Hand-over after today's visit. The customer is a consumer brand that sells through electronics chains and has its goods made under contract. It wants a robot that vacuums and mops, with a docking station that charges it, empties its dust, refills its water, and washes and dries whatever it mops with. The buyers have pets, long hair and hard floors with rugs, and don't want to touch the machine every day. Volume is 200,000 sets a year.

What they will hold us to:
- Station with the robot parked: at most 400 mm wide, 510 mm deep and 650 mm high, cord aside.
- Robot: passes under furniture with 115 mm of clearance and between chair legs 400 mm apart, and weighs 5 kg at most.
- Drives at 0.25 m/s or more, crosses 20 mm door sills and keeps carpet of 7 mm pile dry.
- Sweeps to within 10 mm of an inside corner and mops to within 10 mm of a skirting board.
- Finds its way in dark rooms.
- At least 17 kPa of suction. Three hours on a charge at the quiet setting, averaging 25 W, at the 14.4 V they already certify.
- Station holds 3.5 L of clean water, 3.5 L of dirty water and 2 L of dust.
- An hour a day for three years, in hair, grit and wet dirt. Hair must come out without tools.
- 230 V mains; their cord sets end in an IEC C13 connector. IEC 60335-1 and 60335-2-2 apply.
- Ex-works cost of 170 euros a set, packed. They will trade features for it, but not the ones above.

On our side it is the usual appliance maker's range: press shop, board assembly, plastics and rubber moulding, machining, welding, painting, plating and printed samples. Outside suppliers cover castings, forgings, extrusions, sintered parts, springs, textiles, glass, motors, pumps, sensors and battery packs.

---

## What the brief turns into

- **Sill.** A 70 mm wheel on a 20 mm step has a lever of √(35² − 15²) = 31.6 mm. With all 5 kg on two wheels, each needs 24.5 N × 31.6 mm = 0.78 N m.
- **Corner.** A round robot of 350 mm touching both walls leaves the corner 72 mm beyond its rim, so something must reach out.
- **Energy.** 3 h × 25 W = 75 Wh. Eight 18650 cells of 2.6 Ah would hold almost exactly that and fall short as they age, so the pack has cells of 3.4 Ah: 14.4 V × 6.8 Ah = 98 Wh.
- **Cost.** 170 euros has to cover two machines. I repeat units and tools, and add a motor only where a target demands one.

## Where everything goes

| Question | Option | Result |
|---|---|---|
| Station | Tanks behind the robot | 350 + 168 + two 3 mm skins = 524 mm deep: too deep |
| | **Tower over the robot's rear half** | 457 mm deep, 590.5 mm high |
| Mapping | Retracting turret | Saves up to 21.5 mm that nobody asked for, and needs a drive |
| | **Fixed lidar turret** | 103.5 mm high, works in the dark |
| Corner | Fixed brush, 89 mm fingers | They get under the right tyre, about 86 mm away |
| | **59 mm brush on a 60° swinging arm** | Tips stop 7 mm from the corner |
| Skirting | Two fixed 165 mm pads | Must sit so far forward that they cut through the wheels |
| | **136 mm pads, the right one swinging** | Reaches 2 mm past the robot's side |
| Emptying | Port in the robot's rear wall | The fan stands right behind the bin |
| | **Back out through the roller mouth** | Needs a flap, two air valves in the bin and a drive for these |

The robot has its wheels on the centre line, the rollers between them, a caster 130 mm ahead and the pads 96 mm behind. The battery lies in front, the bin above and behind the rollers. In the tower, bag, suction motor and mains module sit above the bay, and the tanks lift out of the top.

## Drives: need against supply

| Drive | Needs | Has |
|---|---|---|
| Wheel | 0.78 N m on the sill; 0.08 N m on the dock's 5.5° ramp | 0.35 N m continuous, 0.9 peak |
| Mop spin | 4 N × 0.8 friction × 47 mm = 0.15 N m | 0.25 N m |
| Mop swing | 4 N × 0.8 × 60 mm (the pad's mean distance from the swing axis) = 0.19 N m | 0.3 N m |
| Roller lift | about 4 N × 48 / 31 × 16 mm = 0.10 N m, plus the push of the bellows, to be measured | 0.15 N m |
| Rollers | carpet drag, to be measured | 0.07 N m continuous, 0.2 peak |

Three stages of 46:12 reduce the wheel motor 56 times. Its 4,500 rpm becomes 80 rpm, or 0.29 m/s. At peak torque the last mesh carries 0.9 / 0.0161 = 56 N. That puts about 54 MPa into the root of the 12-tooth pinion, too close to acetal's yield, so this gear is glass-filled nylon. The stage before it sees about 21 MPa and stays acetal. Each wheel overhangs its near bush by 12 mm, which loads that bush with 44 N, or 2.2 MPa.

The brush and both mops share one design of spindle unit: brushless gear motor, idler, cam gear and lip seal. Only the left mop's cam is mirrored. Run backward, its cam screws the spindle up by 10.5 mm, so lifting needs no extra motor. A tolerance ring in each swing drive slips at 0.09 × 60 / 14 = 0.39 N m, and the arm gives way when it is struck. The left mop uses the same bracket without a swing motor.

The roller housing rocks by 8°, which raises the front roller by about 4.5 mm and the rear one by 9 mm.

## Dirt and water

In cleaning, air lifts a rubber flap on the pickup duct. In emptying, the dock's suction shuts the flap, opens two umbrella valves in the sump and draws the dirt out between the rollers. A foam gasket seals the robot to the dock.

The basin has a washboard, two jets, a lift-out strainer and a level switch. The tank sockets stand 10 mm above the well's floor, so a spill drains before it reaches them.

## Materials and processes at 200,000 a year

| Pieces | Material | Process |
|---|---|---|
| Chassis, dock base, turret cage | PC-ABS V0 | injection moulded |
| Tower shell, back cover, bay, tank well, motor shroud, battery cover | ABS V0 | injection moulded |
| Panels, bumper, roller housing, ramp, dock tanks | ABS | injection moulded |
| Dust bin, its lid, pickup duct | clear PC | injection moulded |
| Robot's tank, detergent box | PP | moulded, welded |
| Wheel arms, hubs, plungers, second gear | PA6-GF30 | injection moulded |
| Caster, auxiliary wheels | PA6 | injection moulded |
| Most gears, spindle lids | acetal | injection moulded |
| Wheel gear, spindle and swing pinions, lift lever | steel | sintered |
| Rollers; side brush; tyres | TPU on aluminium; TPU; TPE on the hub | moulded |
| Seals, flap, mounts, bellows | EPDM, silicone | pressed |
| Axles, spindles | stainless 304 | cut and ground |
| Springs | stainless 304, spring steel | coiled |
| Contacts | phosphor bronze | stamped, gold plated |
| Pads, gaskets | microfibre, foam | die cut |

Moulding asks for 0.6° of draft and walls mostly of 1.4 to 3 mm. V0 grades go round the mains parts and form the battery's well and its cover, which in plain ABS would be a weak point in the safety test. The cost aim decides three things here: one tool makes both dock tanks, one spindle case and lid serve three places, and wheels and rollers get brushed motors.

## Bought parts, leads and hoses

Motors, fan, lidar, camera, pumps, heater, hinges, valves and the pack are bought. Leads to the swinging units carry slack, and those of lidar and camera have a loop that reaches a hatch in the top shell. In the dock, a kerb on the bay roof keeps leaked water from the electrics, though the detergent hose crosses above the control board. A tray under that hose and its socket must lead drips over the kerb, clear of the board and the mains module. The board's leads rise just where it has to lie, so tray and leads are still to be laid out together. The model below has neither this tray nor the sprung air valves that the bin needs, and both hold up its release. The 600 W suction motor and the 800 W water heater never run together.

## Building and servicing

Wheel, roller and spindle modules are built first and go into the chassis from above. Fan, tank, board and top shell follow. Battery, rollers, guard, brush and pads go in from below.

To clear hair, the user unclips four latches, lifts out the holder with both rollers and pulls the rollers off. Magnets hold the mop discs. The battery cover has four screws.

A screw in the brush or a pressed pin in the caster would call for tools, so both snap in:
- The brush has a hollow stud, whose head is 0.4 mm wider than the hole in the plunger. With TPU of 25 MPa, 2π × 25 × 0.087 × 1.7 mm² = 23 N squeeze it through, and on its slope that takes a pull of about 23 × 1.5 = 35 N.
- The caster wheel comes out with its pin, past a finger in each cheek of the fork. With PA6 of 1,200 MPa, a finger gives way by 0.3 mm at 3 × 1,200 × 4.8 mm⁴ × 0.3 / 9.5³ = 6 N. Two fingers, each with a solid jaw opposite, let go at about 2 × 2 × 6 × 0.9 = 22 N.

Both pulls are to be tested.

## Check against the brief

| Target | Verdict |
|---|---|
| Station 400 × 510 × 650 mm | Met: 352 (the robot with its side brush) × 457 × 590.5 |
| 115 mm clearance, 400 mm gap | Met: 103.5 and 352; the pads stand 11 mm past the rim diagonally |
| Robot 5 kg | Met: 4.25 kg |
| 0.25 m/s | Met: 0.29 |
| 20 mm sill | Torque is there; grip to be tested |
| 7 mm pile dry | 8 mm under a hanging pad; to be tested on soft carpet |
| Corner within 10 mm | 7 mm with the robot touching both walls; wall following to be tested |
| Skirting within 10 mm | Reach is there; wall following to be tested |
| Dark rooms | Met by lidar |
| 17 kPa | Missed at the mouth: the fan is rated at 19, but the bin's two air valves open inward at 4 kPa in cleaning too. They must become sprung valves that hold against 19 kPa and that a small drive beside the bin opens only in the dock, at extra cost; room for it, and 17 kPa at the mouth, are still to be checked |
| 3 h at 25 W, 14.4 V | 98 Wh / 25 W = 3.9 h when new; to be tested. Cells of 2.6 Ah would give 3.0 h, without reserve for ageing. If three years cost a fifth of the charge, 14.4 V × 6.8 Ah × 0.8 / 25 W = 3.1 h are left; that loss is to be tested |
| 3.5 L, 3.5 L, 2 L | Met: about 3.9, 3.9 and 2.2 L |
| Hour a day, three years | Brushed motors, gears, seals and bearings to be tested over 1,100 h in hair, grit and wet dirt |
| Hair out without tools | Met for rollers, side brush and caster wheel, which all come out by hand; brush and wheel take a pull of about 35 and 22 N, to be tested. Not shown for the driving and auxiliary wheels, which stay on their axles: if a trial finds hair there that fingers can't pull out, they need guards or a hand-release hub |
| C13 cord, 230 V | Met: C14 inlet |
| Charges, refills, washes and dries, without daily care | Contacts, refill nozzle, washboard and dryer are in the model; clean and dry pads, and the days between fillings, are still to be proved by trial |
| IEC 60335 | To be tested |
| 170 euros | Not costed; parts, assembly and packing must be priced before release, and hot washing is the first feature to offer up if they run over |

Trade-offs I accept:
- With both pads pressing, each wheel loses 8 N × 226 / 130 / 2 = 7 N, so grip is lowest while mopping; whether it still pulls the wet pads is open until tested.
- The pads leave a 1.6 mm strip between them, and one of 41 mm while the right pad is swung out, which the next pass must cover.
- At full suction the fan alone empties the battery in 1.4 h.
- Moulded vanes and fingers replace bristles, and may pick up less fine dust, which must be measured before release.
- There is no stop button; any key, or lifting the robot, stops the drives.

design.py (build123d, millimetres) builds the pieces and their assembly, and ends with product, the parts list, where each made piece names the folder of its shop programs. Its other words: bodies: what moves as one, the first standing still; joins: how the copies of a body hold; joints: a tree, each at 0 in the pose drawn; stops: copies that meet at the end of a range; couples: gears, screws, belts and cables; followers: pushed along until they touch; springs: their two ends; cables: drawn only; order: each copy with the way it comes from, and how far; show: about six seconds of the product at work; bends: pressed aside as the other moves; yearly: how many are made in a year; spec: the ratings, loads, sizes and flows of such a product; drives: what moves each axis; tools: tool points with their payload. Part 1 of 5:

FILE: design.py
import math

from build123d import *


# ---------------------------------------------------------------- mouldings and screws
DRAFT = 0.6  # degrees
LEAN = math.tan(math.radians(DRAFT))
WALL = 2.0
GAP = 0.3  # between shells
COVE, FOOT_R = WALL / 2, WALL / 4  # radii of inside corners: between two walls, and at the foot of a rib or boss
PILOT, PILOT_DEEP, CLEAR, BOSS = 2.3, 8.5, 3.3, 6.4  # for 2.9 x 9.5 thread-forming screws
EAR, EAR_UP = 2.0, 8.0  # thickness of a bought unit's ears, and height of the bosses under them
MAGNET_D, MAGNET_H = 6.0, 3.0
PRESS, GLUED, RUNNING = 0.09, 0.1, 0.2  # by so much a moulded seat is smaller, or larger, than what goes into it
VENT_D, SEAL_H = 2.0, 4.4  # a vent under a patch that lets only air through, and the height of a lid's seal
SEAL_AT = COVE + SEAL_H / 2  # from a lid to its seal's lip
SUNK = 2.5  # screw heads lie so deep in outer faces
LIP_GAP, LIP_T, LIP_BENT = 3.0, 0.8, 0.5  # a lid's seal: the gap that it spans, its lip, and by how much the wall bends this
STEEL_PRESS, BONDED = 0.02, 0.04  # a sintered hub is so much tighter than its axle; on a gear motor's flat it has so much play, for retaining compound

# ---------------------------------------------------------------- dock: back at y = 0, floor at z = 0
DOCK_W, DOCK_D, DOCK_H = 340.0, 457.0, 590.5
TOWER_D, FRONT_R, BACK_R, SEAM_Y = 260.0, 66.0, 64.0, -66.0
SKIN, DECK_T, TANK_T = 3.0, 3.0, 2.5  # walls of the tower, of base and decks, and of the tanks and their well
LID_T = 3.0
SHELL_H = DOCK_H - LID_T - GAP
NOTCH_W, NOTCH_H, LIGHT_Z, LIGHT_W, LIGHT_H = 68.0, 5.0, 567.5, 9.0, 2.0
BAND_Z = (174.0, 324.0)
BAND_END, BAND_R, BAND_T, SCOOP_END, RECESS = -214.0, 14.0, 2.5, -200.0, 6.0
GROOVES, GROOVE_PITCH, GROOVE_W, GROOVE_DEEP, GROOVE_MARGIN = 51, 7.1, 1.5, 0.8, 6.0
BAY_Z, JAMB_Y, BAY_Y, BAY_R, JAMB_BEVEL = 160.0, -162.0, -258.0, 181.0, (2.0, 6.0)
BASE_FRONT, BASE_H, BASE_KNEE = -310.0, 40.0, -176.0
SLOPE, RAMP_R = 5.5, 35.0  # the robot stands nose down on the ramp
PARK_Y, PARK_Z = -254.0, 20.7
TRACK_X, TRACK_DEEP, TRACK_PITCH, PIP_PITCH = (87.0, 148.0), 1.0, 12.0, 4.0
HOOK_X, HOOK_Y = 55.0, -321.0
BASIN_Y, BASIN_Z, BASIN_R, JET_Z = -158.0, 14.0, 71.5, 32.3
JETS, BASIN_EYE, EYE_Z = [(-45.0, -110.0), (45.0, -110.0)], (-20.0, -140.0), 20.0  # the level switch stops the water 3 under the basin's lip
DRAIN_AT, DRAIN_D, STRAINER_D = (0.0, -200.0), 10.0, 40.0
PAD_ROOM_X, PAD_ROOM_H = (44.0, 134.0), 15.0  # niches of the bay wall, into which the pads reach
SPOUTS, SPOUT_D = [(62.0, 66.0), (104.0, 70.0)], 8.0  # through these the well and the air pump drain into the basin
LAP, LAP_INSET = 6.0, 1.6  # the back cover's tongue lies behind the shell's edge
DECK_PORTS = [(-72.0, -72.0), (-28.0, -20.0), (22.0, -20.0)]
PORT_Y, RISER = -266.0, (76.0, -45.0)  # dust port under the rollers, and the foot of the hose
DUCT = [(-45, -284), (175, -284), (175, -27), (56, -27), (56, -63), (130, -63), (142, -84), (142, -248), (-45, -248)]
BASE_POSTS = [(s * x, y) for s in (-1, 1) for x, y in ((131.0, -100.0), (44.0, -15.0))]
HOOD_POSTS = [(s * 138.0, y) for s in (-1, 1) for y in (-185.0, -86.0)]
HOOD_Z = BAY_Z + DECK_T
LEAD_WAY, HOSE_WAYS, WAY_D = (-100.0, -84.0), [(113.0, -91.0), (87.0, -79.0)], 24.0
KERB, KERB_H = [(-72.0, -6.0), (-72.0, -158.0), (-164.0, -158.0)], 8.0  # parts the electrics from the hoses
BAG_X, BAG_Z, BAG_BACK = (-65.0, 100.0), (188.0, 310.0), -94.0  # 3.2 L from wall to wall
BOTTLE_X, BOTTLE_BACK, BOTTLE_PORT, BOTTLE_VENT = (-122.0, -74.0), -160.0, (-98.0, 204.0), (-98.0, 299.0)
BOTTLE_FRONT, FILLER_AT, FILLER_D, BAG_SWITCH = -246.0, (-98.0, 288.0), 22.0, (76.0, 215.0)
BLOWER_X, BLOWER_Z, BLOWER_D, MOUNT_T = -8.0, 249.0, 104.0, 3.0
HOSE_Z, HOSE_D, SPIGOT_D, HOSE_BEND = 282.0, 30.0, 31.0, 34.0
LOW_SCREWS, HIGH_SCREWS, HIGH_LUG_Y = [(-70.0, 179.5), (70.0, 179.5)], [(-70.0, 321.0), (70.0, 321.0)], -225.0  # behind the band
SPRUE_D, SPRUE_AT = 6.0, (0.0, 319.0)  # behind the band
BAND_MAGNETS, BAND_MAGNET_Y = [(s * 137.0, z) for s in (-1, 1) for z in (205.0, 293.0)], -244.0
WELL_Z, WELL_TOP, WELL_X, WELL_Y, WELL_R = 330.0, 573.5, 158.0, (-228.0, -48.0), 42.0
WELL_FLOOR = WELL_Z + TANK_T
WELL_DRAIN, PORT_UP, UPSTAND, TAPE = (130.0, -72.0), 10.0, 6.0, 2.1  # the sockets stand above a spill; the tape is 3 thick before it is squeezed
GUIDE_H, GUIDE_LEAD, GUIDE_PLAY = 32.0, 24.0, 0.6  # ribs centre each tank before its pipes reach the sockets
BACK_SCREWS = sorted([(s * 96.0, z) for s in (-1, 1) for z in (BASE_H + 6, HOOD_Z + 6)] + [(s * x, WELL_TOP - DECK_T - 6) for s in (-1, 1) for x in (44.0, 96.0)])
BACK_LUG_Y = -SKIN - SUNK
TANK_X, TANK_Y, TANK_W, TANK_L, TANK_R, TANK_H = 77.0, -138.0, 150.0, 168.0, 37.0, 236.0  # 4.5 L
TANK_PORTS, PORT_D, STANDPIPE = [(-24.0, 62.0), (24.0, 62.0)], 12.0, (1.5, 214.0)  # the pipe's wall and length
TANK_FOOT, PIPE_END, TANK_UNDER = 1.0, 2.0, 14.0  # its foot reaches lower than its pipes
PORTS = [(s * TANK_X + x, TANK_Y + y) for s in (-1, 1) for x, y in TANK_PORTS]  # clean tank's vent and outlet, dirty tank's air pipe and inlet
TANK_LID_T, BAIL_Z, BAIL_REACH, BAIL_T = 2.2, 245.6, 66.0, 6.0  # each tank is carried by a bail
HINGE_X, HINGE_Y, HINGE_Z, LID_OPEN, LID_GAP = 70.0, -16.5, 588.0, 95.0, 3.5
FOOT_HOLES, LEAF_HOLES = [(-17.0, -12.0), (17.0, -12.0)], [(x, y) for x in (-7.0, 7.0) for y in (-13.0, -25.0)]  # from the hinge
INLET_AT, SWITCH_AT, NICHE_AT, NICHE = (-86.0, 283.0), (-86.0, 310.0), (-86.0, 295.0), 5.5  # sunk in the back
TERMINAL_BOX = 36.0  # a collar shrouds their terminals so deep
LEAF_Z, LEAF_Y, LEAF_T, LEAF_W, BEACON_Z = 134.0, -67.0, 0.5, 9.0, 146.0
DOCK_BOARD_AT, DOCK_BOARD, DOCK_BOARD_HOLES = (-116.0, -126.0), (80.0, 52.0), [(-35.0, -21.0), (35.0, -21.0), (-35.0, 21.0), (35.0, 21.0)]
BOARD_T = 1.6
# the dock board's sockets: x and y on the board, and height
DOCK_SOCKETS = {
    "supply": (-24, 19, 11), "relays": (-12.5, 21, 4), "dryer": (0, 21, 7), "water pump": (13, 21, 6), "contacts": (24, 21, 7), "air pump": (34.5, 9, 6), "detergent pump": (34.5, -3, 6),
    "floats": (-22, -21.5, 4), "light": (-10, -21.5, 4), "link": (-1, -21.5, 4), "beacon": (8, -21.5, 4), "colour sensor": (22, -21.5, 4), "basin": (34.5, -12.5, 4),
}
# bought units of the dock: x, y, floor, angle, length, width, height
DOCK_UNITS = {
    "Dryer": (0.0, -52.0, BASE_H, 0, 62.0, 40.0, 40.0),
    "Water heater": (-88.0, -42.0, BASE_H, 0, 58.0, 28.0, 84.0),
    "Water pump": (122.0, -58.0, BASE_H, 135, 32.0, 28.0, 62.0),
    "Colour sensor": (88.0, -74.0, BASE_H, 0, 18.0, 14.0, 34.0),
    "Mains module": (-115.0, -48.0, HOOD_Z, 0, 62.0, 40.0, 96.0),
    "Air pump": (136.0, -134.0, HOOD_Z, 90, 38.0, 34.0, 72.0),
    "Detergent pump": (126.0, -50.0, HOOD_Z, 135, 28.0, 24.0, 48.0),
}

# ---------------------------------------------------------------- robot: origin on the ground under its centre, nose toward -y
PARKED = Pos(0, PARK_Y, PARK_Z) * Rot(SLOPE, 0, 0)
RADIUS, HEIGHT, DECK, RIM_Z = 175.0, 103.5, 82.0, 23.5
BELLY, FLOOR = 17.5, 19.5
ROOF, SHELL_TOP = DECK - 2 * WALL, DECK - WALL
NOSE_R, CHIN_R, BUMP, BUMPER_T, LIP_R, BUMPER_END, REAR_START = 168.5, 171.8, 3.0, 2.4, 168.0, 0.0, 13.0
PANEL_R, PANEL_Y = 167.5, 3.5
PANEL_SEAM = [(104.0, -59.0), (123.0, -48.0)]
BEZEL_W, BEZEL_Z, PANE_W, PANE_Z, LASER_X = 138.0, (28.0, 74.0), 66.0, (31.5, 71.5), (36.0, 61.0)
PANE_Y, LAMP_Z, LENS_Z, LENS_PITCH = -170.0, 58.0, 44.0, 9.5
BRUSH_GAP = [(-173.0, RIM_Z - 3), (-83.5, RIM_Z - 3), (-99.0, 42.5), (-164.0, 42.5)]
LIDAR_Y, TURRET_R, CAP_R, CAP_Z, SLOT_Z, RING_R = -58.0, 35.5, 32.5, 98.5, 91.0, 44.5
LIDAR_FEET, LIDAR_EAR_Z = 39.0, 72.0
KEY_Y, KEY_W, KEY_L, KEY_PITCH = -124.5, 16.0, 61.0, 21.0
GUIDE_X, GUIDE_Z, GUIDE_D, GUIDE_Y = 112.0, 68.0, 6.4, (-112.0, -102.0)  # the bumper's pins and their two guides
SHELL_SCREWS = [(s * x, y) for s in (-1, 1) for x, y in ((159.0, -8.0), (58.0, 62.0))] + [(100.0, -122.0), (-64.0, -86.0), (-70.0, 146.0), (42.0, 142.0)]
SHELL_SEAT = ROOF - 3.0
PANEL_CLIPS, CLIP_W, CLIP_T, CLIP_Z = [(49.0, -128.0), (88.0, -66.0)], 6.0, 1.1, SHELL_TOP - 9.5  # on each side
LID_MAGNETS = [(s * x, y) for s in (-1, 1) for x, y in ((146.0, 36.0), (54.0, 112.0))]
CAMERA_SCREWS, CAMERA_EAR_Z = [(-64.0, -149.0), (64.0, -149.0)], 72.0
CONTACT_X, CONTACT_Y, CONTACT_Z, CONTACT_W, CONTACT_H, CONTACT_T = 28.0, 171.5, 47.0, 12.0, 14.0, 0.4
RECEIVER_X, RECEIVER_Z, REFILL_X, PLUG_D = 12.0, 68.0, 50.0, 6.0
VALVE_D, VALVE_SEAT, VALVE_POST = 10.4, 159.4, (12.4, 2.4)  # the refill valve's head, and the post that it bears on
BATTERY_X, BATTERY_Y, BATTERY_H, BATTERY_PLAY = (-55.0, 80.0), (-109.5, -71.5), 38.0, 1.0  # 4 x 2 cells of 18 x 65 in their sleeve, with the protection board
BATTERY_LEAD = (-44.0, -79.0)
COVER_SCREWS, COVER_Y = [(-24.0, -118.0), (68.0, -118.0), (91.0, -97.0), (-66.0, -74.0)], (-128.0, -67.3)
CASTER_Y, CASTER_D, CASTER_W, TRAIL, STEM_D, STEM_Z = -137.0, 22.0, 16.0, 7.0, 4.0, (33.0, 51.0)  # its steel stem runs between these heights
BOARD_Z = 61.5
BOARD_EDGE = [(-47, -147), (75, -147), (92, -130), (92, -70), (42, -70), (42, -96), (-47, -96)]
BOARD_HOLES = [(-40.0, -119.0), (-14.0, -141.0), (14.0, -141.0), (87.5, -122.0), (88.5, -77.0)]
HATCH = (41.0, 82.0, -115.0, -93.0)  # the top shell's leads are plugged in through it
# the main board's sockets: x, y and height; the tallest are entered from the side
SOCKETS = {
    "battery": (-39.5, -105.5, 10), "right wheel": (-14, -100, 6), "right mop": (-0.5, -100, 4), "right mop swing": (12, -100, 4), "lift": (25.5, -100, 4),
    "brush": (-40, -141.5, 4), "brush swing": (-26.5, -141.5, 4), "right sensors": (0, -141.5, 4), "receivers": (27, -141.5, 4), "left sensors": (48, -141.5, 4), "speaker": (68, -141.5, 4),
    "roller": (50, -74.5, 6), "fan": (73, -79.5, 10), "left mop": (48.5, -92, 4), "pump": (36, -100, 4), "left wheel": (83, -93, 6), "contacts": (86, -103, 7),
    "lidar": (48, -104, 4), "camera": (60, -104, 4), "shell switches": (72.5, -104, 4),
}
BIN_X, BIN_Y, BIN_STEP, BIN_LOW, BIN_HIGH, BIN_TOP = 45.0, (-13.0, 78.0), 31.0, FLOOR, 48.0, 77.7  # 300 mL with its filter
FILTER_X, FILTER_Z, FILTER_T, FILTER_TOP, GASKET_T, BIN_T = 33.5, (28.0, 67.5), 10.0, BIN_TOP - 5.4, 4.0, 1.6
PURGE_AT, PURGE_D, DUCT_T, DUCT_X, DUCT_H = [(-29.0, 47.0), (29.0, 47.0)], 22.0, 1.4, 18.0, 9.0  # for emptying by the dock
FAN_Y, FAN_Z, FAN_D, FAN_RINGS = (88.0, 136.0), 49.0, 50.0, (96.0, 132.0)
CISTERN_AT, CISTERN = Rot(0, 0, -42) * Pos(0, 151.5), (84.0, 27.0, 23.0, 66.0)  # length, width, bottom, top: 80 mL
DRIPS = [(-56.0, 128.0), (48.0, 118.0), (58.0, 124.0)]  # one over each pad, and the tank's overflow
# bought units on the robot's floor: x, y, angle, length, width, height
DROP_SENSOR, OPTO = (16.0, 9.0, 10.0), (10.0, 8.0, 12.0)
DROP_SENSORS = [(-38.0, -146.0, 90), (38.0, -146.0, 90), (-154.5, 36.0, 80), (154.5, 36.0, 100)]
FLOOR_UNITS = {
    "Carpet sensor": (66.0, -136.0, 20, 16.0, 16.0, 12.0),
    "Speaker": (113.0, -101.0, 45, 26.0, 20.0, 12.0),
    "Mop pump": (134.5, 57.0, 100, 24.0, 22.0, 44.0),
    "Wall sensor": (-157.0, -27.5, 98, 12.0, 8.0, 38.0),
    "Brush home switch": (-85.8, -87.5, 148, 8.0, 6.0, 10.0),
    "Mop home switch": (-54.0, 77.8, 51, 8.0, 6.0, 10.0),
}
WALL_EYE_Z = 50.0
SWITCH_Z = ROOF - EAR_UP  # optical switches hang under the top shell
BUMP_SWITCHES, LIFT_SWITCHES = [(-GUIDE_X, -88.0), (GUIDE_X, -88.0)], [(-140.5, 10.0), (140.5, 10.0)]

# gears, all of one module
MODULE, BACKLASH = 0.7, 0.12
Z_MOTOR, Z_BIG, Z_IDLER, Z_PINION, Z_CAM, Z_SECTOR, Z_ROLLER = 12, 46, 36, 14, 42, 60, 26
FACE, THIN_FACE, PIN_D, AXLE_D, FLAT = 6.0, 4.0, 3.0, 5.0, 0.5
WHEEL_SHAFT, ROLLER_SHAFT, SPINDLE_SHAFT, SLIP_D = 2.0, 2.3, 4.0, 4.0  # of the motors, and the outside of a swing's tolerance ring


def apart(a, b):
    return MODULE * (a + b) / 2


def step(point, length, angle):
    return (point[0] + length * math.cos(math.radians(angle)), point[1] + length * math.sin(math.radians(angle)))


def bearing(a, b):
    return math.degrees(math.atan2(b[1] - a[1], b[0] - a[0]))


# wheel arm, as (y, z); three stages of 46 : 12 give 56 : 1
WHEEL_D, WHEEL_X, HUB_D, AUX_D, DROP = 70.0, (106.0, 126.0), 60.0, 20.0, 32.0
STAGE = apart(Z_MOTOR, Z_BIG)
AXLE = (0.0, WHEEL_D / 2)
SECOND = step(AXLE, STAGE, 155)
FIRST = step(SECOND, STAGE, 170)
PIVOT = step(FIRST, STAGE, 195)
IDLER = step(AXLE, apart(Z_BIG, Z_IDLER), 197)
AUX = step(IDLER, apart(Z_IDLER, Z_PINION), 207)
ARM_X, ARM_OPEN, ARM_OUT, TUBE_X, TUBE_D, STUB_D, STUB_X = 127.5, 145.0, 147.0, 93.0, 29.0, 8.0, 153.3
GEAR_X, ARM_COVE = ARM_X + WALL + 0.5, 0.8
ARM_SCREWS = [(13.5, 54.0), (-58.5, 59.5), (-12.5, 15.5)]
HORN, HORN_T, SPRING_X, SPRING_LEVER, SPRING_D, SPRING_Z = 27.0, 3.0, 138.0, 21.0, 12.0, 20.8
CAP_SCREWS, CAP_UNDER, CAP_T, SADDLE_X = [(100.0, -78.0), (100.0, -38.5), (156.5, -47.5)], 66.5, 3.0, (100.0, 151.3)

# rollers, as (y, z)
ROLLER_D, VANE_R, ROLLER_X, ROLLER_Y = 30.0, 15.3, (-83.0, 68.5), -28.0  # the floor bends the vanes
ROLLERS = [(ROLLER_Y, ROLLER_D / 2), (ROLLER_Y + apart(Z_BIG, Z_BIG), ROLLER_D / 2)]
LAYSHAFTS = [step(at, apart(Z_MOTOR, Z_ROLLER), 90) for at in ROLLERS]
ROLLER_MOTOR = step(LAYSHAFTS[0], STAGE, 101)
HOUSING_X, HOUSING_Y, HOUSING_Z = (-87.0, 70.0), (-47.2, 22.5), (4.0, 34.0)
GEARBOX_OPEN = HOUSING_X[1] + 13.2
GEARBOX_SCREWS = [step(at, 21, angle) for at, angle in zip(LAYSHAFTS, (172, 35))]
SPLIT_Z, HOLDER_PINS = 24.0, [(HOUSING_X[1] + 4.6, ROLLERS[k][0] + s * 13.5) for k, s in ((0, -1), (1, 1))]  # below this height the gear case lifts out, with both rollers
SKID = (-45.0, COVER_Y[1] + 0.8, BELLY - 1.3)  # the guard's ramp: where it leaves the sole, and y and z of its tip
GEARBOX_LUGS = [(-14.0, 38.0), (-3.0, 38.0)]
ROCK, ROCK_X, ROCK_D, ROCK_ANGLE = (-60.0, 24.0), 38.0, 4.4, 8.0
THROAT_X, THROAT_Y, THROAT_Z = 25.0, (-9.0, 3.0), 37.0
LIFT_AT, LIFT_Z, LIFT_LEVER = (-22.0, -56.5), 51.0, 16.0
HOOK_AT = 64.0

# spindle unit, shared by both mops and the side brush; its origin is the swing axis
IDLER_X = apart(Z_PINION, Z_IDLER)
REACH = IDLER_X + apart(Z_IDLER, Z_CAM)
UNIT_Z, UNIT_GEAR, UNIT_OPEN, UNIT_TOP, DOME_TOP = FLOOR + 0.2, 22.2, 29.0, 31.0, 41.2
UNIT_SCREWS = [(30.5, -14.0), (30.5, 14.0)]
PLUNGER_D, CAM_D, LUG_D, LUG_Z, LIFT, CAM_TURN, CAM_TOP = 12.0, 17.0, 3.0, 26.0, 10.5, 120.0, 38.2
LEAD = LIFT * 360 / CAM_TURN
SOCKET_Z, SOCKET_AF, SOCKET_DEEP = 7.0, 7.0, 6.0
FLOAT, CARRIER_D, CARRIER_WEB = (-1.5, 2.5), 2.5, (24.0, 25.6)  # a mop's sprung travel, its carrier pin, and the web that this runs in
SWING_X, BRACKET_Z, BRACKET_SCREWS = apart(Z_SECTOR, Z_PINION), 36.5, [(24.0, -15.0), (24.0, 15.0)]
# swing axis, direction of the arm, its travel, direction of the bracket
UNITS = {"brush": ((-80.0, -118.0), 148, 60, -40), "right mop": ((-97.0, 61.0), 51, 54, -62), "left mop": ((97.0, 61.0), 129, 0, -118)}
PAD_D, PAD_HOLE, PAD_T, PAD_Z, DISC_Z, TUFT = 136.0, 26.0, 4.0, -1.0, 4.0, 59.0  # the floor squeezes the pad by a quarter
WET_R = (27.0, 38.0)  # between these radii water drips through the disc


# ================================================================ outlines and features
PLANES = {"Z": (Plane.XY, 1), "X": (Plane.YZ, 1), "Y": (Plane.XZ, -1)}


def outline(*corners):
    """A polygon; a third number rounds that corner."""
    with BuildSketch() as s:
        Polygon(*[c[:2] for c in corners], align=None)
        for x, y, r in [c for c in corners if len(c) > 2 and c[2]]:
            fillet(s.vertices().sort_by_distance((x, y))[0], r)
    return s.face()


def rect(x0, x1, y0, y1, r=0):
    return outline((x0, y0, r), (x1, y0, r), (x1, y1, r), (x0, y1, r))


def oblong(w, h, r=0, at=(0, 0)):
    return rect(at[0] - w / 2, at[0] + w / 2, at[1] - h / 2, at[1] + h / 2, r)


def disc(d, at=(0, 0)):
    return Pos(*at) * Face(Wire.make_circle(d / 2))


def discs(d, places):
    return [disc(d, at) for at in places]


def hexagon(across):
    return outline(*[step((0, 0), across / math.sqrt(3), 60 * k) for k in range(6)])


def flatted(d, both=False, deep=FLAT):
    """The section of a shaft with a flat toward +x, or toward both +x and -x."""
    return (disc(d) & rect(deep - d / 2 if both else -d, d / 2 - deep, -d, d)).face()


def hull(*circles):
    """The outline drawn round circles (centre, radius) that are listed anticlockwise."""
    ways = [bearing(a, b) - math.degrees(math.acos((r - s) / math.dist(a, b))) for (a, r), (b, s) in zip(circles, circles[1:] + circles[:1])]
    edges = []
    for k, (at, r) in enumerate(circles):
        sweep, (to, s) = (ways[k] - ways[k - 1]) % 360, circles[(k + 1) % len(circles)]
        edges.append(Edge.make_three_point_arc(*[step(at, r, ways[k - 1] + sweep * f) for f in (0, 0.5, 1)]))
        edges.append(Edge.make_line(step(at, r, ways[k]), step(to, s, ways[k])))
    return Face(Wire(edges))


def strip(a, b, width):
    return hull((a, width / 2), (b, width / 2))


def sector(r0, r1, a0, a1):
    ends = [[step((0, 0), r, a) for a in (a0, (a0 + a1) / 2, a1)] for r in (r0, r1)]
    return Face(Wire([*[Edge.make_three_point_arc(*e) for e in ends], Edge.make_line(ends[0][0], ends[1][0]), Edge.make_line(ends[0][2], ends[1][2])]))


def teeth(count):
    """An involute wheel of 20 degrees, with a tooth toward +x."""
    pitch = MODULE * count / 2
    base, root, tip = pitch * math.cos(math.radians(20)), pitch - 1.25 * MODULE, pitch + MODULE
    involute = lambda r: math.degrees(math.tan(math.acos(min(base / r, 1))) - math.acos(min(base / r, 1)))
    half = lambda r: 90 / count - math.degrees(BACKLASH / 4 / pitch) + involute(pitch) - involute(r)
    foot, edges = max(base, root), []
    for k in range(count):
        at = lambda r, side, ahead=0: step((0, 0), r, 360 * (k + ahead) / count + side * half(r))
        edges += [Edge.make_three_point_arc(at(foot, side), at(pitch + 0.1, side), at(tip, side)) for side in (-1, 1)]
        edges += [Edge.make_line(at(tip, -1), at(tip, 1)), Edge.make_line(at(root, 1), at(root, -1, 1))]
        edges += [Edge.make_line(at(root, side), at(foot, side)) for side in (-1, 1) if foot > root]
    return Face(Wire(edges))


def prism(face, start, end, axis="Z", draft=DRAFT, radius=0):
    """The outline, which has its size at start, drawn along the axis to end, narrowing by the draft; a radius rounds its end."""
    plane, sign = PLANES[axis]
    solid = Solid.extrude(face, (0, 0, sign * (end - start)))
    if draft:
        sides = [f for f in solid.faces() if abs(f.normal_at().Z) < 0.5]
        solid = solid.draft(sides, Plane.XY if sign * (end - start) > 0 else -Plane.XY, draft)
    if radius:
        solid = solid.fillet(radius, solid.faces().sort_by(lambda f: abs(f.center().Z))[-1].edges())
    return plane.offset(sign * start).location * solid


def pad(faces, start, end, axis="Z", draft=DRAFT, radius=0, mode=Mode.ADD):
    add([prism(f, start, end, axis, draft, radius) for shape in (faces if isinstance(faces, list) else [faces]) for f in shape.faces()], mode=mode)


def pocket(faces, mouth, floor, axis="Z", draft=DRAFT, radius=0):
    pad(faces, mouth, floor, axis, draft, radius, Mode.SUBTRACT)


def inside_corners(part):
    """The edges in which two faces meet in a sharp hollow corner."""
    first, found = {}, ShapeList()
    for face in part.faces():
        for edge in face.edges():
            if edge in first and face.normal_at(edge @ 0.5).cross(first[edge].normal_at(edge @ 0.5)).dot(edge % 0.5) < -0.5:
                found.append(edge)
            first[edge] = face
    return found


def feet_on(part, level, axis=Axis.Z):
    """The inside corners in which walls, ribs and bosses stand on the face at that level."""
    return inside_corners(part).filter_by(lambda edge: all(abs((edge @ t).dot(axis.direction) - level) < 0.01 for t in (0, 0.5, 1)))


def footed(face, root, top, axis="Z", radius=FOOT_R):
    """A boss or rib whose foot is rounded into the face on which it will stand."""
    floor = prism(Face(face.outer_wire().offset_2d(2 * radius)), root, root - math.copysign(1, top - root), axis, 0)
    body = floor + prism(face, root, top, axis)
    return body.fillet(radius, inside_corners(body)) - floor


def holes(d, places, mouth, floor, axis="Z"):
    pocket(discs(d, places), mouth, floor, axis, 0)


def bosses(places, root, top, axis="Z", d=BOSS):
    pad(discs(d + 2 * LEAN * abs(top - root), places), root, top, axis)


def pilots(places, top, way=-1, axis="Z", deep=PILOT_DEEP):
    pocket(discs(PILOT + LEAN * deep, places), top, top + way * deep, axis)


def towers(places, under, top, d=7.0, deep=PILOT_DEEP):
    """Tall screw bosses, cored from below up to the thread."""
    bosses(places, under, top, d=d)
    pocket(discs(d - 3.2 + 2 * LEAN * (top - under), places), under, top - deep - 1.2)
    pilots(places, top, deep=deep)


def turned(profile, at=(0, 0)):
    """The body of revolution of an outline in (radius, z), with its seam toward +y."""
    return Pos(*at) * Rot(0, 0, 90) * Solid.revolve(Plane.XZ * outline(*profile), 360, Axis.Z)


def lipped(plan, wall, middle, axis="Z"):
    """A seal round a skirt, whose thin lip bends against a wall, which is given as an inset of the plan."""
    pad(plan(wall + LIP_GAP - 0.9), middle - SEAL_H / 2, middle + SEAL_H / 2, axis, 0)
    pad(plan(wall - LIP_BENT), middle - LIP_T / 2, middle + LIP_T / 2, axis, 0)
    pocket(plan(wall + LIP_GAP), middle - SEAL_H / 2, middle + SEAL_H / 2, axis, 0)


def mirrored(places):
    return [(s * x, y) for s in (-1, 1) for x, y in places]


def ears(x, y, angle, length):
    return [step((x, y), s * (length / 2 + 4.5), angle) for s in (-1, 1)]


def spot(place, x, y, z=0):
    return tuple((place * Pos(x, y, z)).position)


# ================================================================ dock
def half_width(y, inset=0):
    return DOCK_W / 2 - inset - LEAN * abs(y - SEAM_Y)  # the sides lean from the seam


def plan(inset=0, front=-TOWER_D, radius=FRONT_R):
    right = [(half_width(front + inset, inset), front + inset, max(radius - inset, 0)), (half_width(SEAM_Y, inset), SEAM_Y), (half_width(-inset, inset), -inset, BACK_R - inset)]
    return outline(*right, *[(-c[0], *c[1:]) for c in reversed(right)])


def across(*corners):
    """A side view in (y, z), drawn across the whole dock."""
    return prism(outline(*corners), -DOCK_W, DOCK_W, "X", 0)


def ramp_z(y):
    return PARK_Z + (y - PARK_Y) * math.tan(math.radians(SLOPE))


def over_ramp(lift=0):
    return across((-500, ramp_z(-500) + lift), (20, ramp_z(20) + lift), (20, 100), (-500, 100))


def band(end, grow, radius):
    """The grooved band's side view, from in front of the dock back to end."""
    low, high, rise = BAND_Z[0] - grow, BAND_Z[1] + grow, LEAN * (end + 280)
    return across((-280, low - rise / 2), (end, low + rise / 2, radius), (end, high - rise / 2, radius), (-280, high + rise / 2))


def tower(inset):
    return prism(plan(inset), BAY_Z, SHELL_H, draft=0)


def compartments(grow):
    return [prism(rect(x[0] - grow, x[1] + grow, BAG_Z[0] - grow, BAG_Z[1] + grow, 8 + grow), -TOWER_D, back + grow, "Y", radius=0 if grow else COVE) for x, back in ((BAG_X, BAG_BACK), (BOTTLE_X, BOTTLE_BACK))]


def bay_opening():
    """The bay's side view, with the wedges that run down to the ramp."""
    return across((-360, -1), (BASE_FRONT, -1), (BASE_FRONT, ramp_z(BASE_FRONT)), (BASE_KNEE, BASE_H, 40), (JAMB_Y, BASE_H + 0.2, 8), (JAMB_Y, BAY_Z, 18), (-360, BAY_Z + 2.2))


def jamb_bevels():
    (wide, deep), x = JAMB_BEVEL, half_width(JAMB_Y)
    wedge = prism(outline((x - wide, JAMB_Y - 1), (x + wide, JAMB_Y - 1), (x + wide, JAMB_Y + 2 * deep), (x - wide, JAMB_Y)), 0, BAY_Z, draft=0)
    bevel = wedge & prism(rect(0, DOCK_W, BASE_H + 8, BAY_Z - 19), JAMB_Y - 1, JAMB_Y + 2 * deep, "Y", 30)
    return [bevel, bevel.mirror(Plane.YZ)]


def make_tower_shell():
    blower, inlet, back = (BLOWER_X, BLOWER_Z), (RISER[0], HOSE_Z), BAG_BACK + SKIN
    with BuildPart() as p:
        add(tower(0) - tower(SKIN))
        pad(plan(0, BASE_FRONT - 10, 0) - plan(SKIN, BASE_FRONT - 10, 0), 0, BAY_Z, draft=0)
        add([bay_opening(), *jamb_bevels()], mode=Mode.SUBTRACT)
        pocket(rect(-DOCK_W, DOCK_W, SEAM_Y - GAP / 3, 10), -1, DOCK_H, draft=0)
        pocket(rect(LAP_INSET - DOCK_W / 2, DOCK_W / 2 - LAP_INSET, -5, DOCK_H), SEAM_Y, SEAM_Y - LAP - GAP, "Y")  # rebate for the back cover's tongue
        # recess for the band, with a finger scoop at each end
        add((band(SCOOP_END + SKIN, SKIN + 0.6, 12) & tower(1)) - tower(RECESS + SKIN))
        add(band(SCOOP_END, 0.6, 10) - tower(RECESS), mode=Mode.SUBTRACT)
        # bag and detergent compartments
        add([c & tower(RECESS + 1) for c in compartments(SKIN)])
        fillet(feet_on(p.part, RECESS + SKIN - TOWER_D, Axis.Y), COVE)
        add(compartments(0), mode=Mode.SUBTRACT)
        pad(disc(BLOWER_D + 2 * MOUNT_T + 4.6, blower), back - 1, back + 12, "Y")
        pocket(disc(BLOWER_D + 2 * MOUNT_T + 0.25, blower), back + 12, back, "Y")
        pad(disc(SPIGOT_D, inlet), back - 1, back + 10, "Y")
        pad(disc(SPIGOT_D, inlet), BAG_BACK + 1, BAG_BACK - 10, "Y")
        pocket(disc(HOSE_D - 4, inlet), back + 10, BAG_BACK - 11, "Y")
        pocket([oblong(5, 44 - abs(x), 2, (BLOWER_X + x, BLOWER_Z)) for x in range(-18, 19, 9)], back + 1, BAG_BACK - 1, "Y")
        pad([oblong(2, 96, 0, (BLOWER_X + x - 4.5, BLOWER_Z)) for x in range(-36, 55, 18)], BAG_BACK, BAG_BACK - 5.5, "Y")  # keep the bag off the grille
        holes(PLUG_D + 3.6, [BOTTLE_PORT], BOTTLE_BACK + SKIN + 1, BOTTLE_BACK - 1, "Y")
        holes(PLUG_D + GLUED, [BAG_SWITCH], back + 1, BAG_BACK - 1, "Y")
        pad(discs(11, HIGH_SCREWS), RECESS + 1 - TOWER_D, HIGH_LUG_Y, "Y")
        pocket(discs(7, HIGH_SCREWS), RECESS - TOWER_D, HIGH_LUG_Y - SKIN, "Y")
        holes(CLEAR, LOW_SCREWS + HIGH_SCREWS, -TOWER_D, HIGH_LUG_Y, "Y")
        holes(SPRUE_D, [SPRUE_AT], -TOWER_D, RECESS + SKIN - TOWER_D, "Y")  # where the sprue is drilled away
        # seats of the band's magnets
        add([prism(disc(10, at), BAND_MAGNET_Y - 6, BAND_MAGNET_Y + 6, "Y") & tower(RECESS + 1) for at in BAND_MAGNETS])
        pocket(discs(10.6, BAND_MAGNETS), -TOWER_D, BAND_MAGNET_Y, "Y")
        add([(prism(disc(13.5, at), BAND_MAGNET_Y + 9, BAND_MAGNET_Y, "Y") & tower(BAND_T + 0.5)) - tower(RECESS + 1) for at in BAND_MAGNETS])
        holes(MAGNET_D + GLUED, BAND_MAGNETS, BAND_MAGNET_Y, BAND_MAGNET_Y + MAGNET_H, "Y")
        # finger notch under the lid, and the status light
        pad(rect(-NOTCH_W / 2 - 2, NOTCH_W / 2 + 2, SHELL_H - NOTCH_H - 2, SHELL_H), -TOWER_D + 1, -TOWER_D + 10, "Y")
        pocket(rect(-NOTCH_W / 2, NOTCH_W / 2, SHELL_H - NOTCH_H, SHELL_H + 5, 4), -TOWER_D - 1, -TOWER_D + 8, "Y")
        pocket(oblong(LIGHT_W, LIGHT_H, 0.9, (0, LIGHT_Z)), -TOWER_D - 1, -TOWER_D + 4, "Y", 0)
    return p.part


def niche_plan(grow):
    return oblong(34 + 2 * grow, 54 + 2 * grow, 5 + grow, NICHE_AT)


def make_back_cover():
    blower = (BLOWER_X, BLOWER_Z)
    with BuildPart() as p:
        pad(plan() - plan(SKIN), 0, DOCK_H, draft=0)
        add(prism(plan(), SHELL_H, DOCK_H, draft=0) & across((-20, SHELL_H + 0.6), (1, SHELL_H + 0.35), (1, DOCK_H), (-20, DOCK_H)))
        add(across((-300, -1), (SEAM_Y, -1), (SEAM_Y, SHELL_H), (HINGE_Y + LID_GAP, SHELL_H), (HINGE_Y + LID_GAP, DOCK_H - 0.01), (1, DOCK_H - 0.17), (1, DOCK_H + 1), (-300, DOCK_H + 1)), mode=Mode.SUBTRACT)
        pad([rect(*sorted((s * (DOCK_W / 2 - SKIN), s * (DOCK_W / 2 - LAP_INSET - 0.1))), 0, SHELL_H) for s in (-1, 1)], SEAM_Y, SEAM_Y - LAP, "Y", 0.5)  # tongues
        # seat of the suction motor, its exhaust, air for the dryer, cord and switch
        pad(disc(BLOWER_D + 2 * MOUNT_T + 4.6, blower), -1, -SKIN - 12, "Y")
        pocket(disc(BLOWER_D + 2 * MOUNT_T + 0.25, blower), -SKIN - 12, -SKIN, "Y")
        pocket([oblong(72 - abs(z), 3.5, 1.5, (BLOWER_X, BLOWER_Z + z)) for z in range(-32, 33, 8)], 1, -SKIN - 1, "Y", 3)
        pocket([oblong(60, 3.5, 1.5, (0, z)) for z in range(56, 97, 8)], 1, -SKIN - 1, "Y", 3)
        pad(niche_plan(SKIN), -1, -NICHE - SKIN, "Y")
        pocket(niche_plan(0), 0, -NICHE, "Y")
        pad(niche_plan(SKIN - 0.3), -NICHE - SKIN, -TERMINAL_BOX, "Y")
        pocket(niche_plan(0.9), -TERMINAL_BOX, -NICHE - SKIN, "Y")
        pocket(oblong(27 + RUNNING, 19.5 + RUNNING, 0, INLET_AT), -NICHE, -NICHE - SKIN, "Y", 0)  # IEC 60320 C14
        pocket(oblong(19 + RUNNING, 12.7 + RUNNING, 0, SWITCH_AT), -NICHE, -NICHE - SKIN, "Y", 0)
        pad(discs(10.6, BACK_SCREWS), -SKIN, BACK_LUG_Y, "Y")
        pocket(discs(6.4, BACK_SCREWS), 0, -SUNK, "Y")
        holes(CLEAR, BACK_SCREWS, 1, BACK_LUG_Y, "Y")
    return p.part


def panel_groove(distance):
    """One groove, at that distance along the face from the middle; round the corners its front flank lies flatter."""
    straight = half_width(FRONT_R - TOWER_D) - FRONT_R
    angle = math.degrees(max(abs(distance) - straight, 0) / FRONT_R)
    x, y = step((min(abs(distance), straight), -TOWER_D + FRONT_R), FRONT_R, angle - 90)
    flank = max(GROOVE_W / 2, GROOVE_DEEP * math.tan(math.radians(angle + 2)))
    section = Pos(x, y) * Rot(0, 0, angle) * outline((0, GROOVE_DEEP), (-1.5 * flank, -GROOVE_DEEP / 2), (0.75 * GROOVE_W, -GROOVE_DEEP / 2))
    margin = GROOVE_MARGIN + 4 * (angle > 60)
    groove = prism(section, BAND_Z[0] + margin, BAND_Z[1] - margin, draft=0)
    return groove.mirror(Plane.YZ) if distance < 0 else groove


def make_front_band():
    with BuildPart() as p:
        add((tower(0) - tower(BAND_T)) & band(BAND_END, -0.2, BAND_R))
        add([panel_groove(GROOVE_PITCH * (k - GROOVES // 2)) for k in range(GROOVES)], mode=Mode.SUBTRACT)
        add([prism(disc(9.6, at), -TOWER_D, BAND_MAGNET_Y, "Y") & tower(1.2) for at in BAND_MAGNETS])
        holes(MAGNET_D + GLUED, BAND_MAGNETS, BAND_MAGNET_Y, BAND_MAGNET_Y - MAGNET_H, "Y")
    return p.part


def make_dock_lid():
    under, studs = DOCK_H - LID_T, mirrored([(HINGE_X + x, HINGE_Y + y) for x, y in LEAF_HOLES])
    with BuildPart() as p:
        pad(plan(), under, DOCK_H)
        chamfer(p.edges().group_by(Axis.Z)[-1], 0.6)
        pocket(rect(-DOCK_W, DOCK_W, HINGE_Y, 10), under - 1, DOCK_H + 1, draft=0)
        pocket([oblong(26, 6, 0, (s * HINGE_X, HINGE_Y)) for s in (-1, 1)], under - 1, DOCK_H + 1, draft=0)
        pad(rect(-152, 152, -238, -40.7, 50) - rect(-150.4, 150.4, -236.4, -42.3, 48.4), under, under - 3, draft=0)  # stiffening rib
        bosses(studs, under, under - 7)
        pilots(studs, under - 7, 1)
    return p.part


def lugs(places, face, way, root):
    """Upright blocks that take a screw along y, cored from the deck's far face at root; way is the side of the face on which they stand."""
    for x, z in places:
        pad(rect(x - 3.4, x + 3.4, *sorted((face, face + way * 8.6))), root, z + math.copysign(3.4, z - root))
        pocket(oblong(3.2, 3, 0, (x, face + way * 5.4)), root, z - math.copysign(2.6, z - root))
    holes(PILOT, places, face - way, face + way * 9, "Y")


def tank_guide(tank, wall, along, axis):
    """A rib from a wall of the well to a tank's flank, with a long lead-in. tank and wall are measured across the axis, and along is the rib's place on it."""
    top = WELL_FLOOR + GUIDE_H
    side = [(wall, WELL_Z + 1), (tank, WELL_Z + 1), (tank, top), (wall, top + GUIDE_LEAD)]
    blade = oblong(400, 2.2, 0, (0, along)) if axis == "Y" else oblong(2.2, 600, 0, (along, 0))
    return prism(outline(*side[:: 1 if tank > wall else -1]), along - 3, along + 3, axis, 0) & prism(blade, WELL_Z, top + GUIDE_LEAD, draft=0.5)


def make_tank_well():
    flange, floor, taper = WELL_TOP - DECK_T, WELL_FLOOR, LEAN * (TANK_H - GUIDE_H) - GUIDE_PLAY
    feet = mirrored([(HINGE_X + x, HINGE_Y + y) for x, y in FOOT_HOLES])
    half_w, half_l, wall = TANK_W / 2 - taper, TANK_L / 2 - taper, TANK_T + LEAN * (flange - floor) - 0.9
    with BuildPart() as p:  # a closed tub with a rim and a drain
        pad(plan(SKIN + GAP, 0.6 - TOWER_D), WELL_TOP, flange)  # its front edge stands back, and leaves room for the gate's vestige
        pad(plan(SKIN + TAPE), WELL_TOP, WELL_TOP + UPSTAND)
        pocket(plan(SKIN + TAPE + WALL), WELL_TOP + UPSTAND, WELL_TOP, radius=FOOT_R)
        pad(rect(-WELL_X, WELL_X, *WELL_Y, WELL_R), flange, WELL_Z, radius=1.5 * TANK_T)
        pocket(rect(-WELL_X + TANK_T, WELL_X - TANK_T, WELL_Y[0] + TANK_T, WELL_Y[1] - TANK_T, WELL_R - TANK_T), WELL_TOP, floor, radius=TANK_T / 2)
        pad(discs(27, PORTS[1:]), floor, floor + PORT_UP)
        fillet(feet_on(p.part, flange) + feet_on(p.part, floor), TANK_T / 2)
        holes(CLEAR, HOOD_POSTS, floor, WELL_Z)
        pocket(discs(22, PORTS[1:]), WELL_Z, WELL_Z + PORT_UP, radius=COVE)
        holes(PORT_D + 3.6, PORTS[1:], floor + PORT_UP, WELL_Z)
        pad(disc(SPOUT_D + 0.6, WELL_DRAIN), WELL_Z, WELL_Z - 12)
        pocket(disc(SPOUT_D - 2.6, WELL_DRAIN), floor, WELL_Z - 12)
        for s in (-1, 1):
            add([tank_guide(s * (TANK_X + half_w), s * (WELL_X - wall), TANK_Y + y, "Y") for y in (-30, 30)])
            add([tank_guide(TANK_Y + way * half_l, y - way * wall, s * TANK_X, "X") for way, y in zip((-1, 1), WELL_Y)])
        crown = outline((half_w - TANK_X, floor), (TANK_X - half_w, floor), (TANK_X - half_w, floor + GUIDE_H), (0.6, floor + GUIDE_H + 12), (-0.6, floor + GUIDE_H + 12), (half_w - TANK_X, floor + GUIDE_H))
        add([prism(crown, y - 3, y + 3, "Y", 0) & prism(oblong(20, 2.6, 0, (0, y)), floor, floor + GUIDE_H + 12) for y in (TANK_Y - 30, TANK_Y + 30)])
        pad(oblong(2.4, 70, 0, (0, TANK_Y)), floor, floor + GUIDE_H)  # between the tanks
        fillet(inside_corners(p.part).filter_by_position(Axis.Z, 0, flange), FOOT_R)
        lugs(HIGH_SCREWS, HIGH_LUG_Y, 1, floor)
        lugs([s for s in BACK_SCREWS if s[1] > BLOWER_Z], BACK_LUG_Y, -1, WELL_TOP)
        holes(CLEAR, feet, WELL_TOP, flange)
    return p.part


def bay_wall_plan(grow):
    """The bay wall seen from above: an arc round the robot between two jambs. Grown, it is the groove, which runs right through."""
    room = lambda off: disc(2 * (BAY_R + off), (0, BAY_Y)) + rect(-DOCK_W, DOCK_W, -500, JAMB_Y + off)
    side = half_width(JAMB_Y, 0 if grow else SKIN + 1.5)
    return ((room(DECK_T + grow) - room(-grow)) & rect(-side, side, -300, 0)).face()


def unit_bosses(floor):
    places = [at for x, y, z, angle, length, *_ in DOCK_UNITS.values() if z == floor for at in ears(x, y, angle, length)]
    bosses(places, floor - 1, floor + EAR_UP)
    pilots(places, floor + EAR_UP)


def make_bay_roof():
    board = [(DOCK_BOARD_AT[0] + x, DOCK_BOARD_AT[1] + y) for x, y in DOCK_BOARD_HOLES]
    with BuildPart() as p:
        pad(plan(SKIN + GAP), HOOD_Z, BAY_Z)
        pocket(bay_wall_plan(0.2), BAY_Z, BAY_Z + 1.2, draft=0)
        towers(HOOD_POSTS, BAY_Z, WELL_Z, 8)
        holes(CLEAR, BASE_POSTS, HOOD_Z, BAY_Z)
        pad([disc(WAY_D + 4, LEAD_WAY), *[strip(a, b, 2.2) for a, b in zip(KERB, KERB[1:])]], HOOD_Z, HOOD_Z + KERB_H)
        pocket(disc(WAY_D, LEAD_WAY), HOOD_Z + KERB_H, BAY_Z)
        holes(WAY_D, HOSE_WAYS, HOOD_Z, BAY_Z)
        holes(HOSE_D + 6, [RISER], HOOD_Z, BAY_Z)
        lugs(LOW_SCREWS, -TOWER_D + RECESS + SKIN, 1, BAY_Z)
        lugs([s for s in BACK_SCREWS if BAY_Z < s[1] < BLOWER_Z], BACK_LUG_Y, -1, BAY_Z)
        unit_bosses(HOOD_Z)
        bosses(board, HOOD_Z, HOOD_Z + EAR_UP)
        pilots(board, HOOD_Z + EAR_UP)
    return p.part


TOUCH = spot(PARKED, CONTACT_X, CONTACT_Y, CONTACT_Z + CONTACT_H / 2)
NOZZLE = spot(PARKED, REFILL_X, math.sqrt(RADIUS**2 - REFILL_X**2), RECEIVER_Z)


def basin_plan(grow):
    return strip((-69, BASIN_Y), (69, BASIN_Y), 2 * (BASIN_R + grow))


def pad_niches(grow):
    """The rooms behind the bay wall into which the pads reach; grown, the hoods that shut them off from heater and pumps."""
    (inner, outer), behind = PAD_ROOM_X, prism(basin_plan(grow + 0.3), BASE_H - 12, BAY_Z, draft=0)
    return [prism(rect(*sorted((s * (inner - grow), s * (outer + grow))), BASE_H - 10, BASE_H + PAD_ROOM_H + grow, 3 + grow), -150, -70, "Y") & behind for s in (-1, 1)]


SPOUT_Y = [BAY_Y + math.sqrt((BAY_R + DECK_T / 2) ** 2 - x**2) for x, _ in SPOUTS]


def make_bay_wall():
    studs, behind = mirrored([(CONTACT_X, LEAF_Z)]), prism(rect(-DOCK_W, DOCK_W, -200, 0) - disc(2 * BAY_R + DECK_T, (0, BAY_Y)), BASE_H, BAY_Z, draft=0)
    with BuildPart() as p:
        pad(bay_wall_plan(0), BASE_H - 1.2, BAY_Z + 1.2, draft=0)
        bosses(studs, LEAF_Y - 11, LEAF_Y, "Y")
        pilots(studs, LEAF_Y, -1, "Y", 10)
        pocket([oblong(LEAF_W + 3, 16, 1, (s * CONTACT_X, TOUCH[2])) for s in (-1, 1)], -90, -70, "Y")
        pocket([oblong(4, 20, 1.5, (x, BASE_H + 15)) for x in range(-24, 25, 8)], -90, -70, "Y")
        add([hood & behind for hood in pad_niches(2.5)])
        add(pad_niches(0), mode=Mode.SUBTRACT)
        for at, y in zip(SPOUTS, SPOUT_Y):
            add(prism(disc(SPOUT_D + 0.4, at), y - 5, y + 12, "Y") & behind)
            pocket(disc(SPOUT_D - 2.8, at), y - 8, y + 12, "Y")
        holes(PLUG_D + GLUED, [(0, BEACON_Z), (0, NOZZLE[2])], -90, -70, "Y")
        holes(PLUG_D - 0.2, [(REFILL_X, NOZZLE[2])], -90, -70, "Y")
    return p.part

def base_body(inset):
    """The base as a solid; with an inset, the room under it."""
    with BuildPart() as p:
        pad(plan(SKIN + GAP + inset, BASE_FRONT + GAP - SKIN - GAP, 0), -inset, BASE_H - inset)
        add(across((-330, ramp_z(BASE_FRONT) - 20 * (BASE_H - ramp_z(BASE_FRONT)) / (BASE_KNEE - BASE_FRONT) - inset), (BASE_KNEE, BASE_H - inset), (BASE_KNEE, 60), (-330, 60)), mode=Mode.SUBTRACT)
        if inset:
            fillet(p.edges().filter_by(lambda e: e.center().Z > 0 and abs((e % 0.5).Z) < 0.5 and abs(e.center().Y - BASE_KNEE) > 1), inset / 2)
        lane = (disc(2 * (BAY_R - 2.5 + inset), (0, BAY_Y)) & rect(-TRACK_X[1] - inset, TRACK_X[1] + inset, -340, 0)).face()
        add(prism(lane, BASE_H + 1, 0) & over_ramp(-inset), mode=Mode.SUBTRACT)
        pocket(basin_plan(inset), BASE_H + 1, BASIN_Z - inset, radius=DECK_T / 2 + inset)
    return p.part


def treads(first, last, pips=False):
    """Two sunk tracks with staggered ribs, between two places along the ramp; pips stand between the ribs."""
    (inner, outer), middle = TRACK_X, sum(TRACK_X) / 2
    rows = [y for y in range(-190, 0, round(TRACK_PITCH)) if first + 2 < y < last - TRACK_PITCH / 2 - 2]
    bars = [bar for y in rows for bar in ((inner - 2, middle + 1, y), (middle - 1, outer + 2, y + TRACK_PITCH / 2))]
    with BuildPart() as p:
        pad([rect(*sorted((s * inner, s * (outer - 0.8))), first, last) for s in (-1, 1)], 0.5, -TRACK_DEEP, draft=10)
        pocket([rect(*sorted((s * a, s * b)), y - 1.1, y + 1.1) for s in (-1, 1) for a, b, y in bars], -TRACK_DEEP - 0.2, 0.6, draft=12)
        if pips:
            with Locations(*[(s * (a + 6 + PIP_PITCH * (k + n / 4)), y + n * PIP_PITCH, -TRACK_DEEP) for s in (-1, 1) for a, _, y in bars[:-2] for n in (1, 2) for k in range(6)]):
                Cone(1.1, 0.4, 1.2, mode=Mode.SUBTRACT)
    return PARKED * p.part


def duct_plan(grow, rim=None):
    """The dust duct, whose outer wall is the base's rim; with rim, it ends that far inside it."""
    face = Face(outline(*DUCT).outer_wire().offset_2d(grow, Kind.INTERSECTION)) if grow else outline(*DUCT)
    return face if rim is None else (face & plan(SKIN + GAP + DECK_T + rim, BASE_FRONT, 0)).face()


def make_dock_base():
    room, skin, hooks = base_body(DECK_T), base_body(1), mirrored([(HOOK_X, HOOK_Y)])
    with BuildPart() as p:
        add(base_body(0) - room)
        # round corners under the deck, round the basin and along the lane
        fillet(feet_on(p.part, BASE_H - DECK_T), DECK_T / 2)
        fillet(inside_corners(p.part).filter_by(lambda e: basin_plan(DECK_T + 1).is_inside((e.center().X, e.center().Y)) and e.center().Z < BASE_H - DECK_T - 1), DECK_T / 2)
        fillet(inside_corners(p.part).filter_by(lambda e: abs(e.center().Z - ramp_z(e.center().Y)) < 0.01), FOOT_R)
        # dust duct and ribs on the underside
        duct = prism(duct_plan(2), BASE_H, DECK_T) - prism(duct_plan(0), DECK_T, BASE_H)
        ribs = [prism(strip(a, b, 2.0), BASE_H, 0) for a, b in (((-116, -305), (-116, -232)), ((-170, -254), (-52, -254)), ((-170, -296), (170, -296)))]
        add([rib & skin for rib in (duct, *ribs)])
        beside_basin = DUCT[-2][0] - 2  # this face of the duct runs out into the basin's round
        fillet(inside_corners(p.part).filter_by(lambda e: abs(e.center().X - beside_basin) > 0.5 and any(rib.is_inside(e.center(), 0.01) for rib in (duct, *ribs))), FOOT_R)
        pocket(oblong(80, 26, 6, (0, PORT_Y)), BASE_H, 10)
        pad(disc(SPIGOT_D, RISER), BASE_H, BASE_H + 12)
        pocket(disc(HOSE_D - 4, RISER), BASE_H + 12, BASE_H - DECK_T - 0.1)
        pad(discs(PLUG_D + 4, JETS), BASIN_Z, JET_Z)  # the jets reach up to the pads
        pocket([*discs(PLUG_D + 2 * GLUED, [*JETS, BASIN_EYE]), disc(DRAIN_D + 2 * GLUED, DRAIN_AT)], BASIN_Z - DECK_T, JET_Z)
        fillet(feet_on(p.part, BASIN_Z), FOOT_R)
        pad([disc(3, step(DRAIN_AT, STRAINER_D / 2 + 1.8, a)) for a in (30, 150, 210, 330)], BASIN_Z, BASIN_Z + 3)  # hold the strainer
        holes(14, DECK_PORTS, BASE_H, BASE_H - DECK_T)
        pocket(bay_wall_plan(0.2), BASE_H, BASE_H - 1.2, draft=0)
        towers(BASE_POSTS, BASE_H - DECK_T, BAY_Z, 8)
        unit_bosses(BASE_H)
        fillet(feet_on(p.part, BASE_H), FOOT_R)
        lugs([s for s in BACK_SCREWS if s[1] < BAY_Z], BACK_LUG_Y, -1, BASE_H - DECK_T)
        pad([rect(x - 9, x + 9, y - 6, BASE_FRONT + 2, 1) for x, y in hooks], 0, DECK_T)
        pad(discs(4.4, hooks), DECK_T, 9)
        add(treads(-55.5, -18), mode=Mode.SUBTRACT)
        # rails steer the wheels in, and chocks keep them from rolling out
        for s in (-1, 1):
            rail = [(s * x, y) for x, y in ((103.8, 8), (103.8, -15), (96, -34))]
            add([PARKED * prism(face, -1.3, top, draft=12) for face, top in ((strip(*rail[:2], 3.8), 3.5), (strip(*rail[1:], 3.7), 3.4), (oblong(24, 3.8, 0, (s * 116, -14.2)), 2.5))])
    return p.part


def mouth_plan():
    """Outer and inner edge of the gasket on which the robot's roller housing stands."""
    (x0, x1), (y0, y1) = HOUSING_X, HOUSING_Y
    return rect(x0 - 1.4, x1 + 4, y0 - 0.4, y1, 9), rect(x0 + 2.8, x1 - 1, y0 + 5, y1 - 5.5, 4)


MOUTH_T = 3.0


def make_mouth_gasket():
    outer, inner = mouth_plan()
    with BuildPart() as p:  # in the robot's frame; the brush guard squeezes it by a third
        pad(outer - inner, 0, MOUTH_T, draft=0)
    return p.part


def make_duct_cover():
    with BuildPart() as p:
        pad(duct_plan(1, 0.05), DECK_T, 0.5, draft=0)
        pad(duct_plan(-0.2, 0.2) - duct_plan(-1.6, 1.6), DECK_T, DECK_T + 1.5, draft=0)
    return p.part


def ramp_notches():
    """Where the base's tongues pass under the ramp's rear wall."""
    return [prism(rect(x - 9.9, x + 9.9, y, BASE_FRONT + 1.2), -1, DECK_T + 0.2, draft=5) for x, y in mirrored([(HOOK_X, HOOK_Y)])]


def make_ramp():
    hooks, wall = mirrored([(HOOK_X, HOOK_Y)]), 2.2
    top = lambda inset: outline(*[(s * half_width(y, inset), y, r) for s, y, r in ((-1, -DOCK_D + inset, RAMP_R - inset), (1, -DOCK_D + inset, RAMP_R - inset), (1, BASE_FRONT - inset, 0), (-1, BASE_FRONT - inset, 0))])
    with BuildPart() as p:
        pad(top(0), 0, 20)
        add(prism(top(wall), -1, 20) & across((-437, -1), (-437, ramp_z(-437) - wall), (-300, ramp_z(-300) - wall), (-300, -1)), mode=Mode.SUBTRACT)
        pad([strip((x, -440), (x, BASE_FRONT - 1.2), 1.7) for x in (-128, -104, -30, 0, 30, 104, 128)], 20, 0)
        pad(discs(8.4, hooks), 20, DECK_T + 0.2)
        add(over_ramp(), mode=Mode.SUBTRACT)
        pocket(discs(4.7, hooks), DECK_T, 11)
        add(ramp_notches(), mode=Mode.SUBTRACT)
        add(treads(-194, -55.5, True), mode=Mode.SUBTRACT)
    return p.part


MOPS = [step(UNITS[name][0], REACH, UNITS[name][1]) for name in ("right mop", "left mop")]


def make_washboard():
    feet = mirrored([(92, 58), (92, 134), (24, 96)])
    with BuildPart() as p:  # in the robot's frame
        pad(strip(*MOPS, PAD_D + 1), -4, -6)
        pad([strip(step(at, 16, a), step(at, 62, a), 2.0) for at in MOPS for a in range(30, 360, 60)], -4, 0)
        pocket([strip(step(at, 26, a), step(at, 58, a), 3.5) for at in MOPS for a in (75, 105, 255, 285)], -4, -6, draft=3)
        pocket(discs(PLUG_D + 5.2, [spot(PARKED.inverse(), *at, JET_Z - 3)[:2] for at in JETS]), -4, -6)
        pad(discs(4.4, feet), -6, -24)
        add(PARKED.inverse() * prism(rect(-DOCK_W, DOCK_W, -300, 0), BASIN_Z, -20, draft=0), mode=Mode.SUBTRACT)
    return p.part


def make_drain_strainer():
    r = STRAINER_D / 2
    with BuildPart() as p:  # lifts out once the washboard is out; its slots are 1.2 wide, the drain's bore 6.5
        pad(disc(STRAINER_D), 0, 3.3)
        pocket(disc(STRAINER_D - 3), 0, 2)
        pocket([Rot(0, 0, a) * rect(r - 2.5, r + 1, -0.6, 0.6) for a in range(0, 360, 15)], 0, 1.9)
        pocket([oblong(1.2, 2 * math.sqrt((r - 4) ** 2 - x**2), 0.5, (x, 0)) for x in range(-12, 13, 4)], 3.3, 2, draft=3)
    return p.part


def tank_plan(inset):
    return oblong(TANK_W - 2 * inset, TANK_L - 2 * inset, TANK_R - inset)
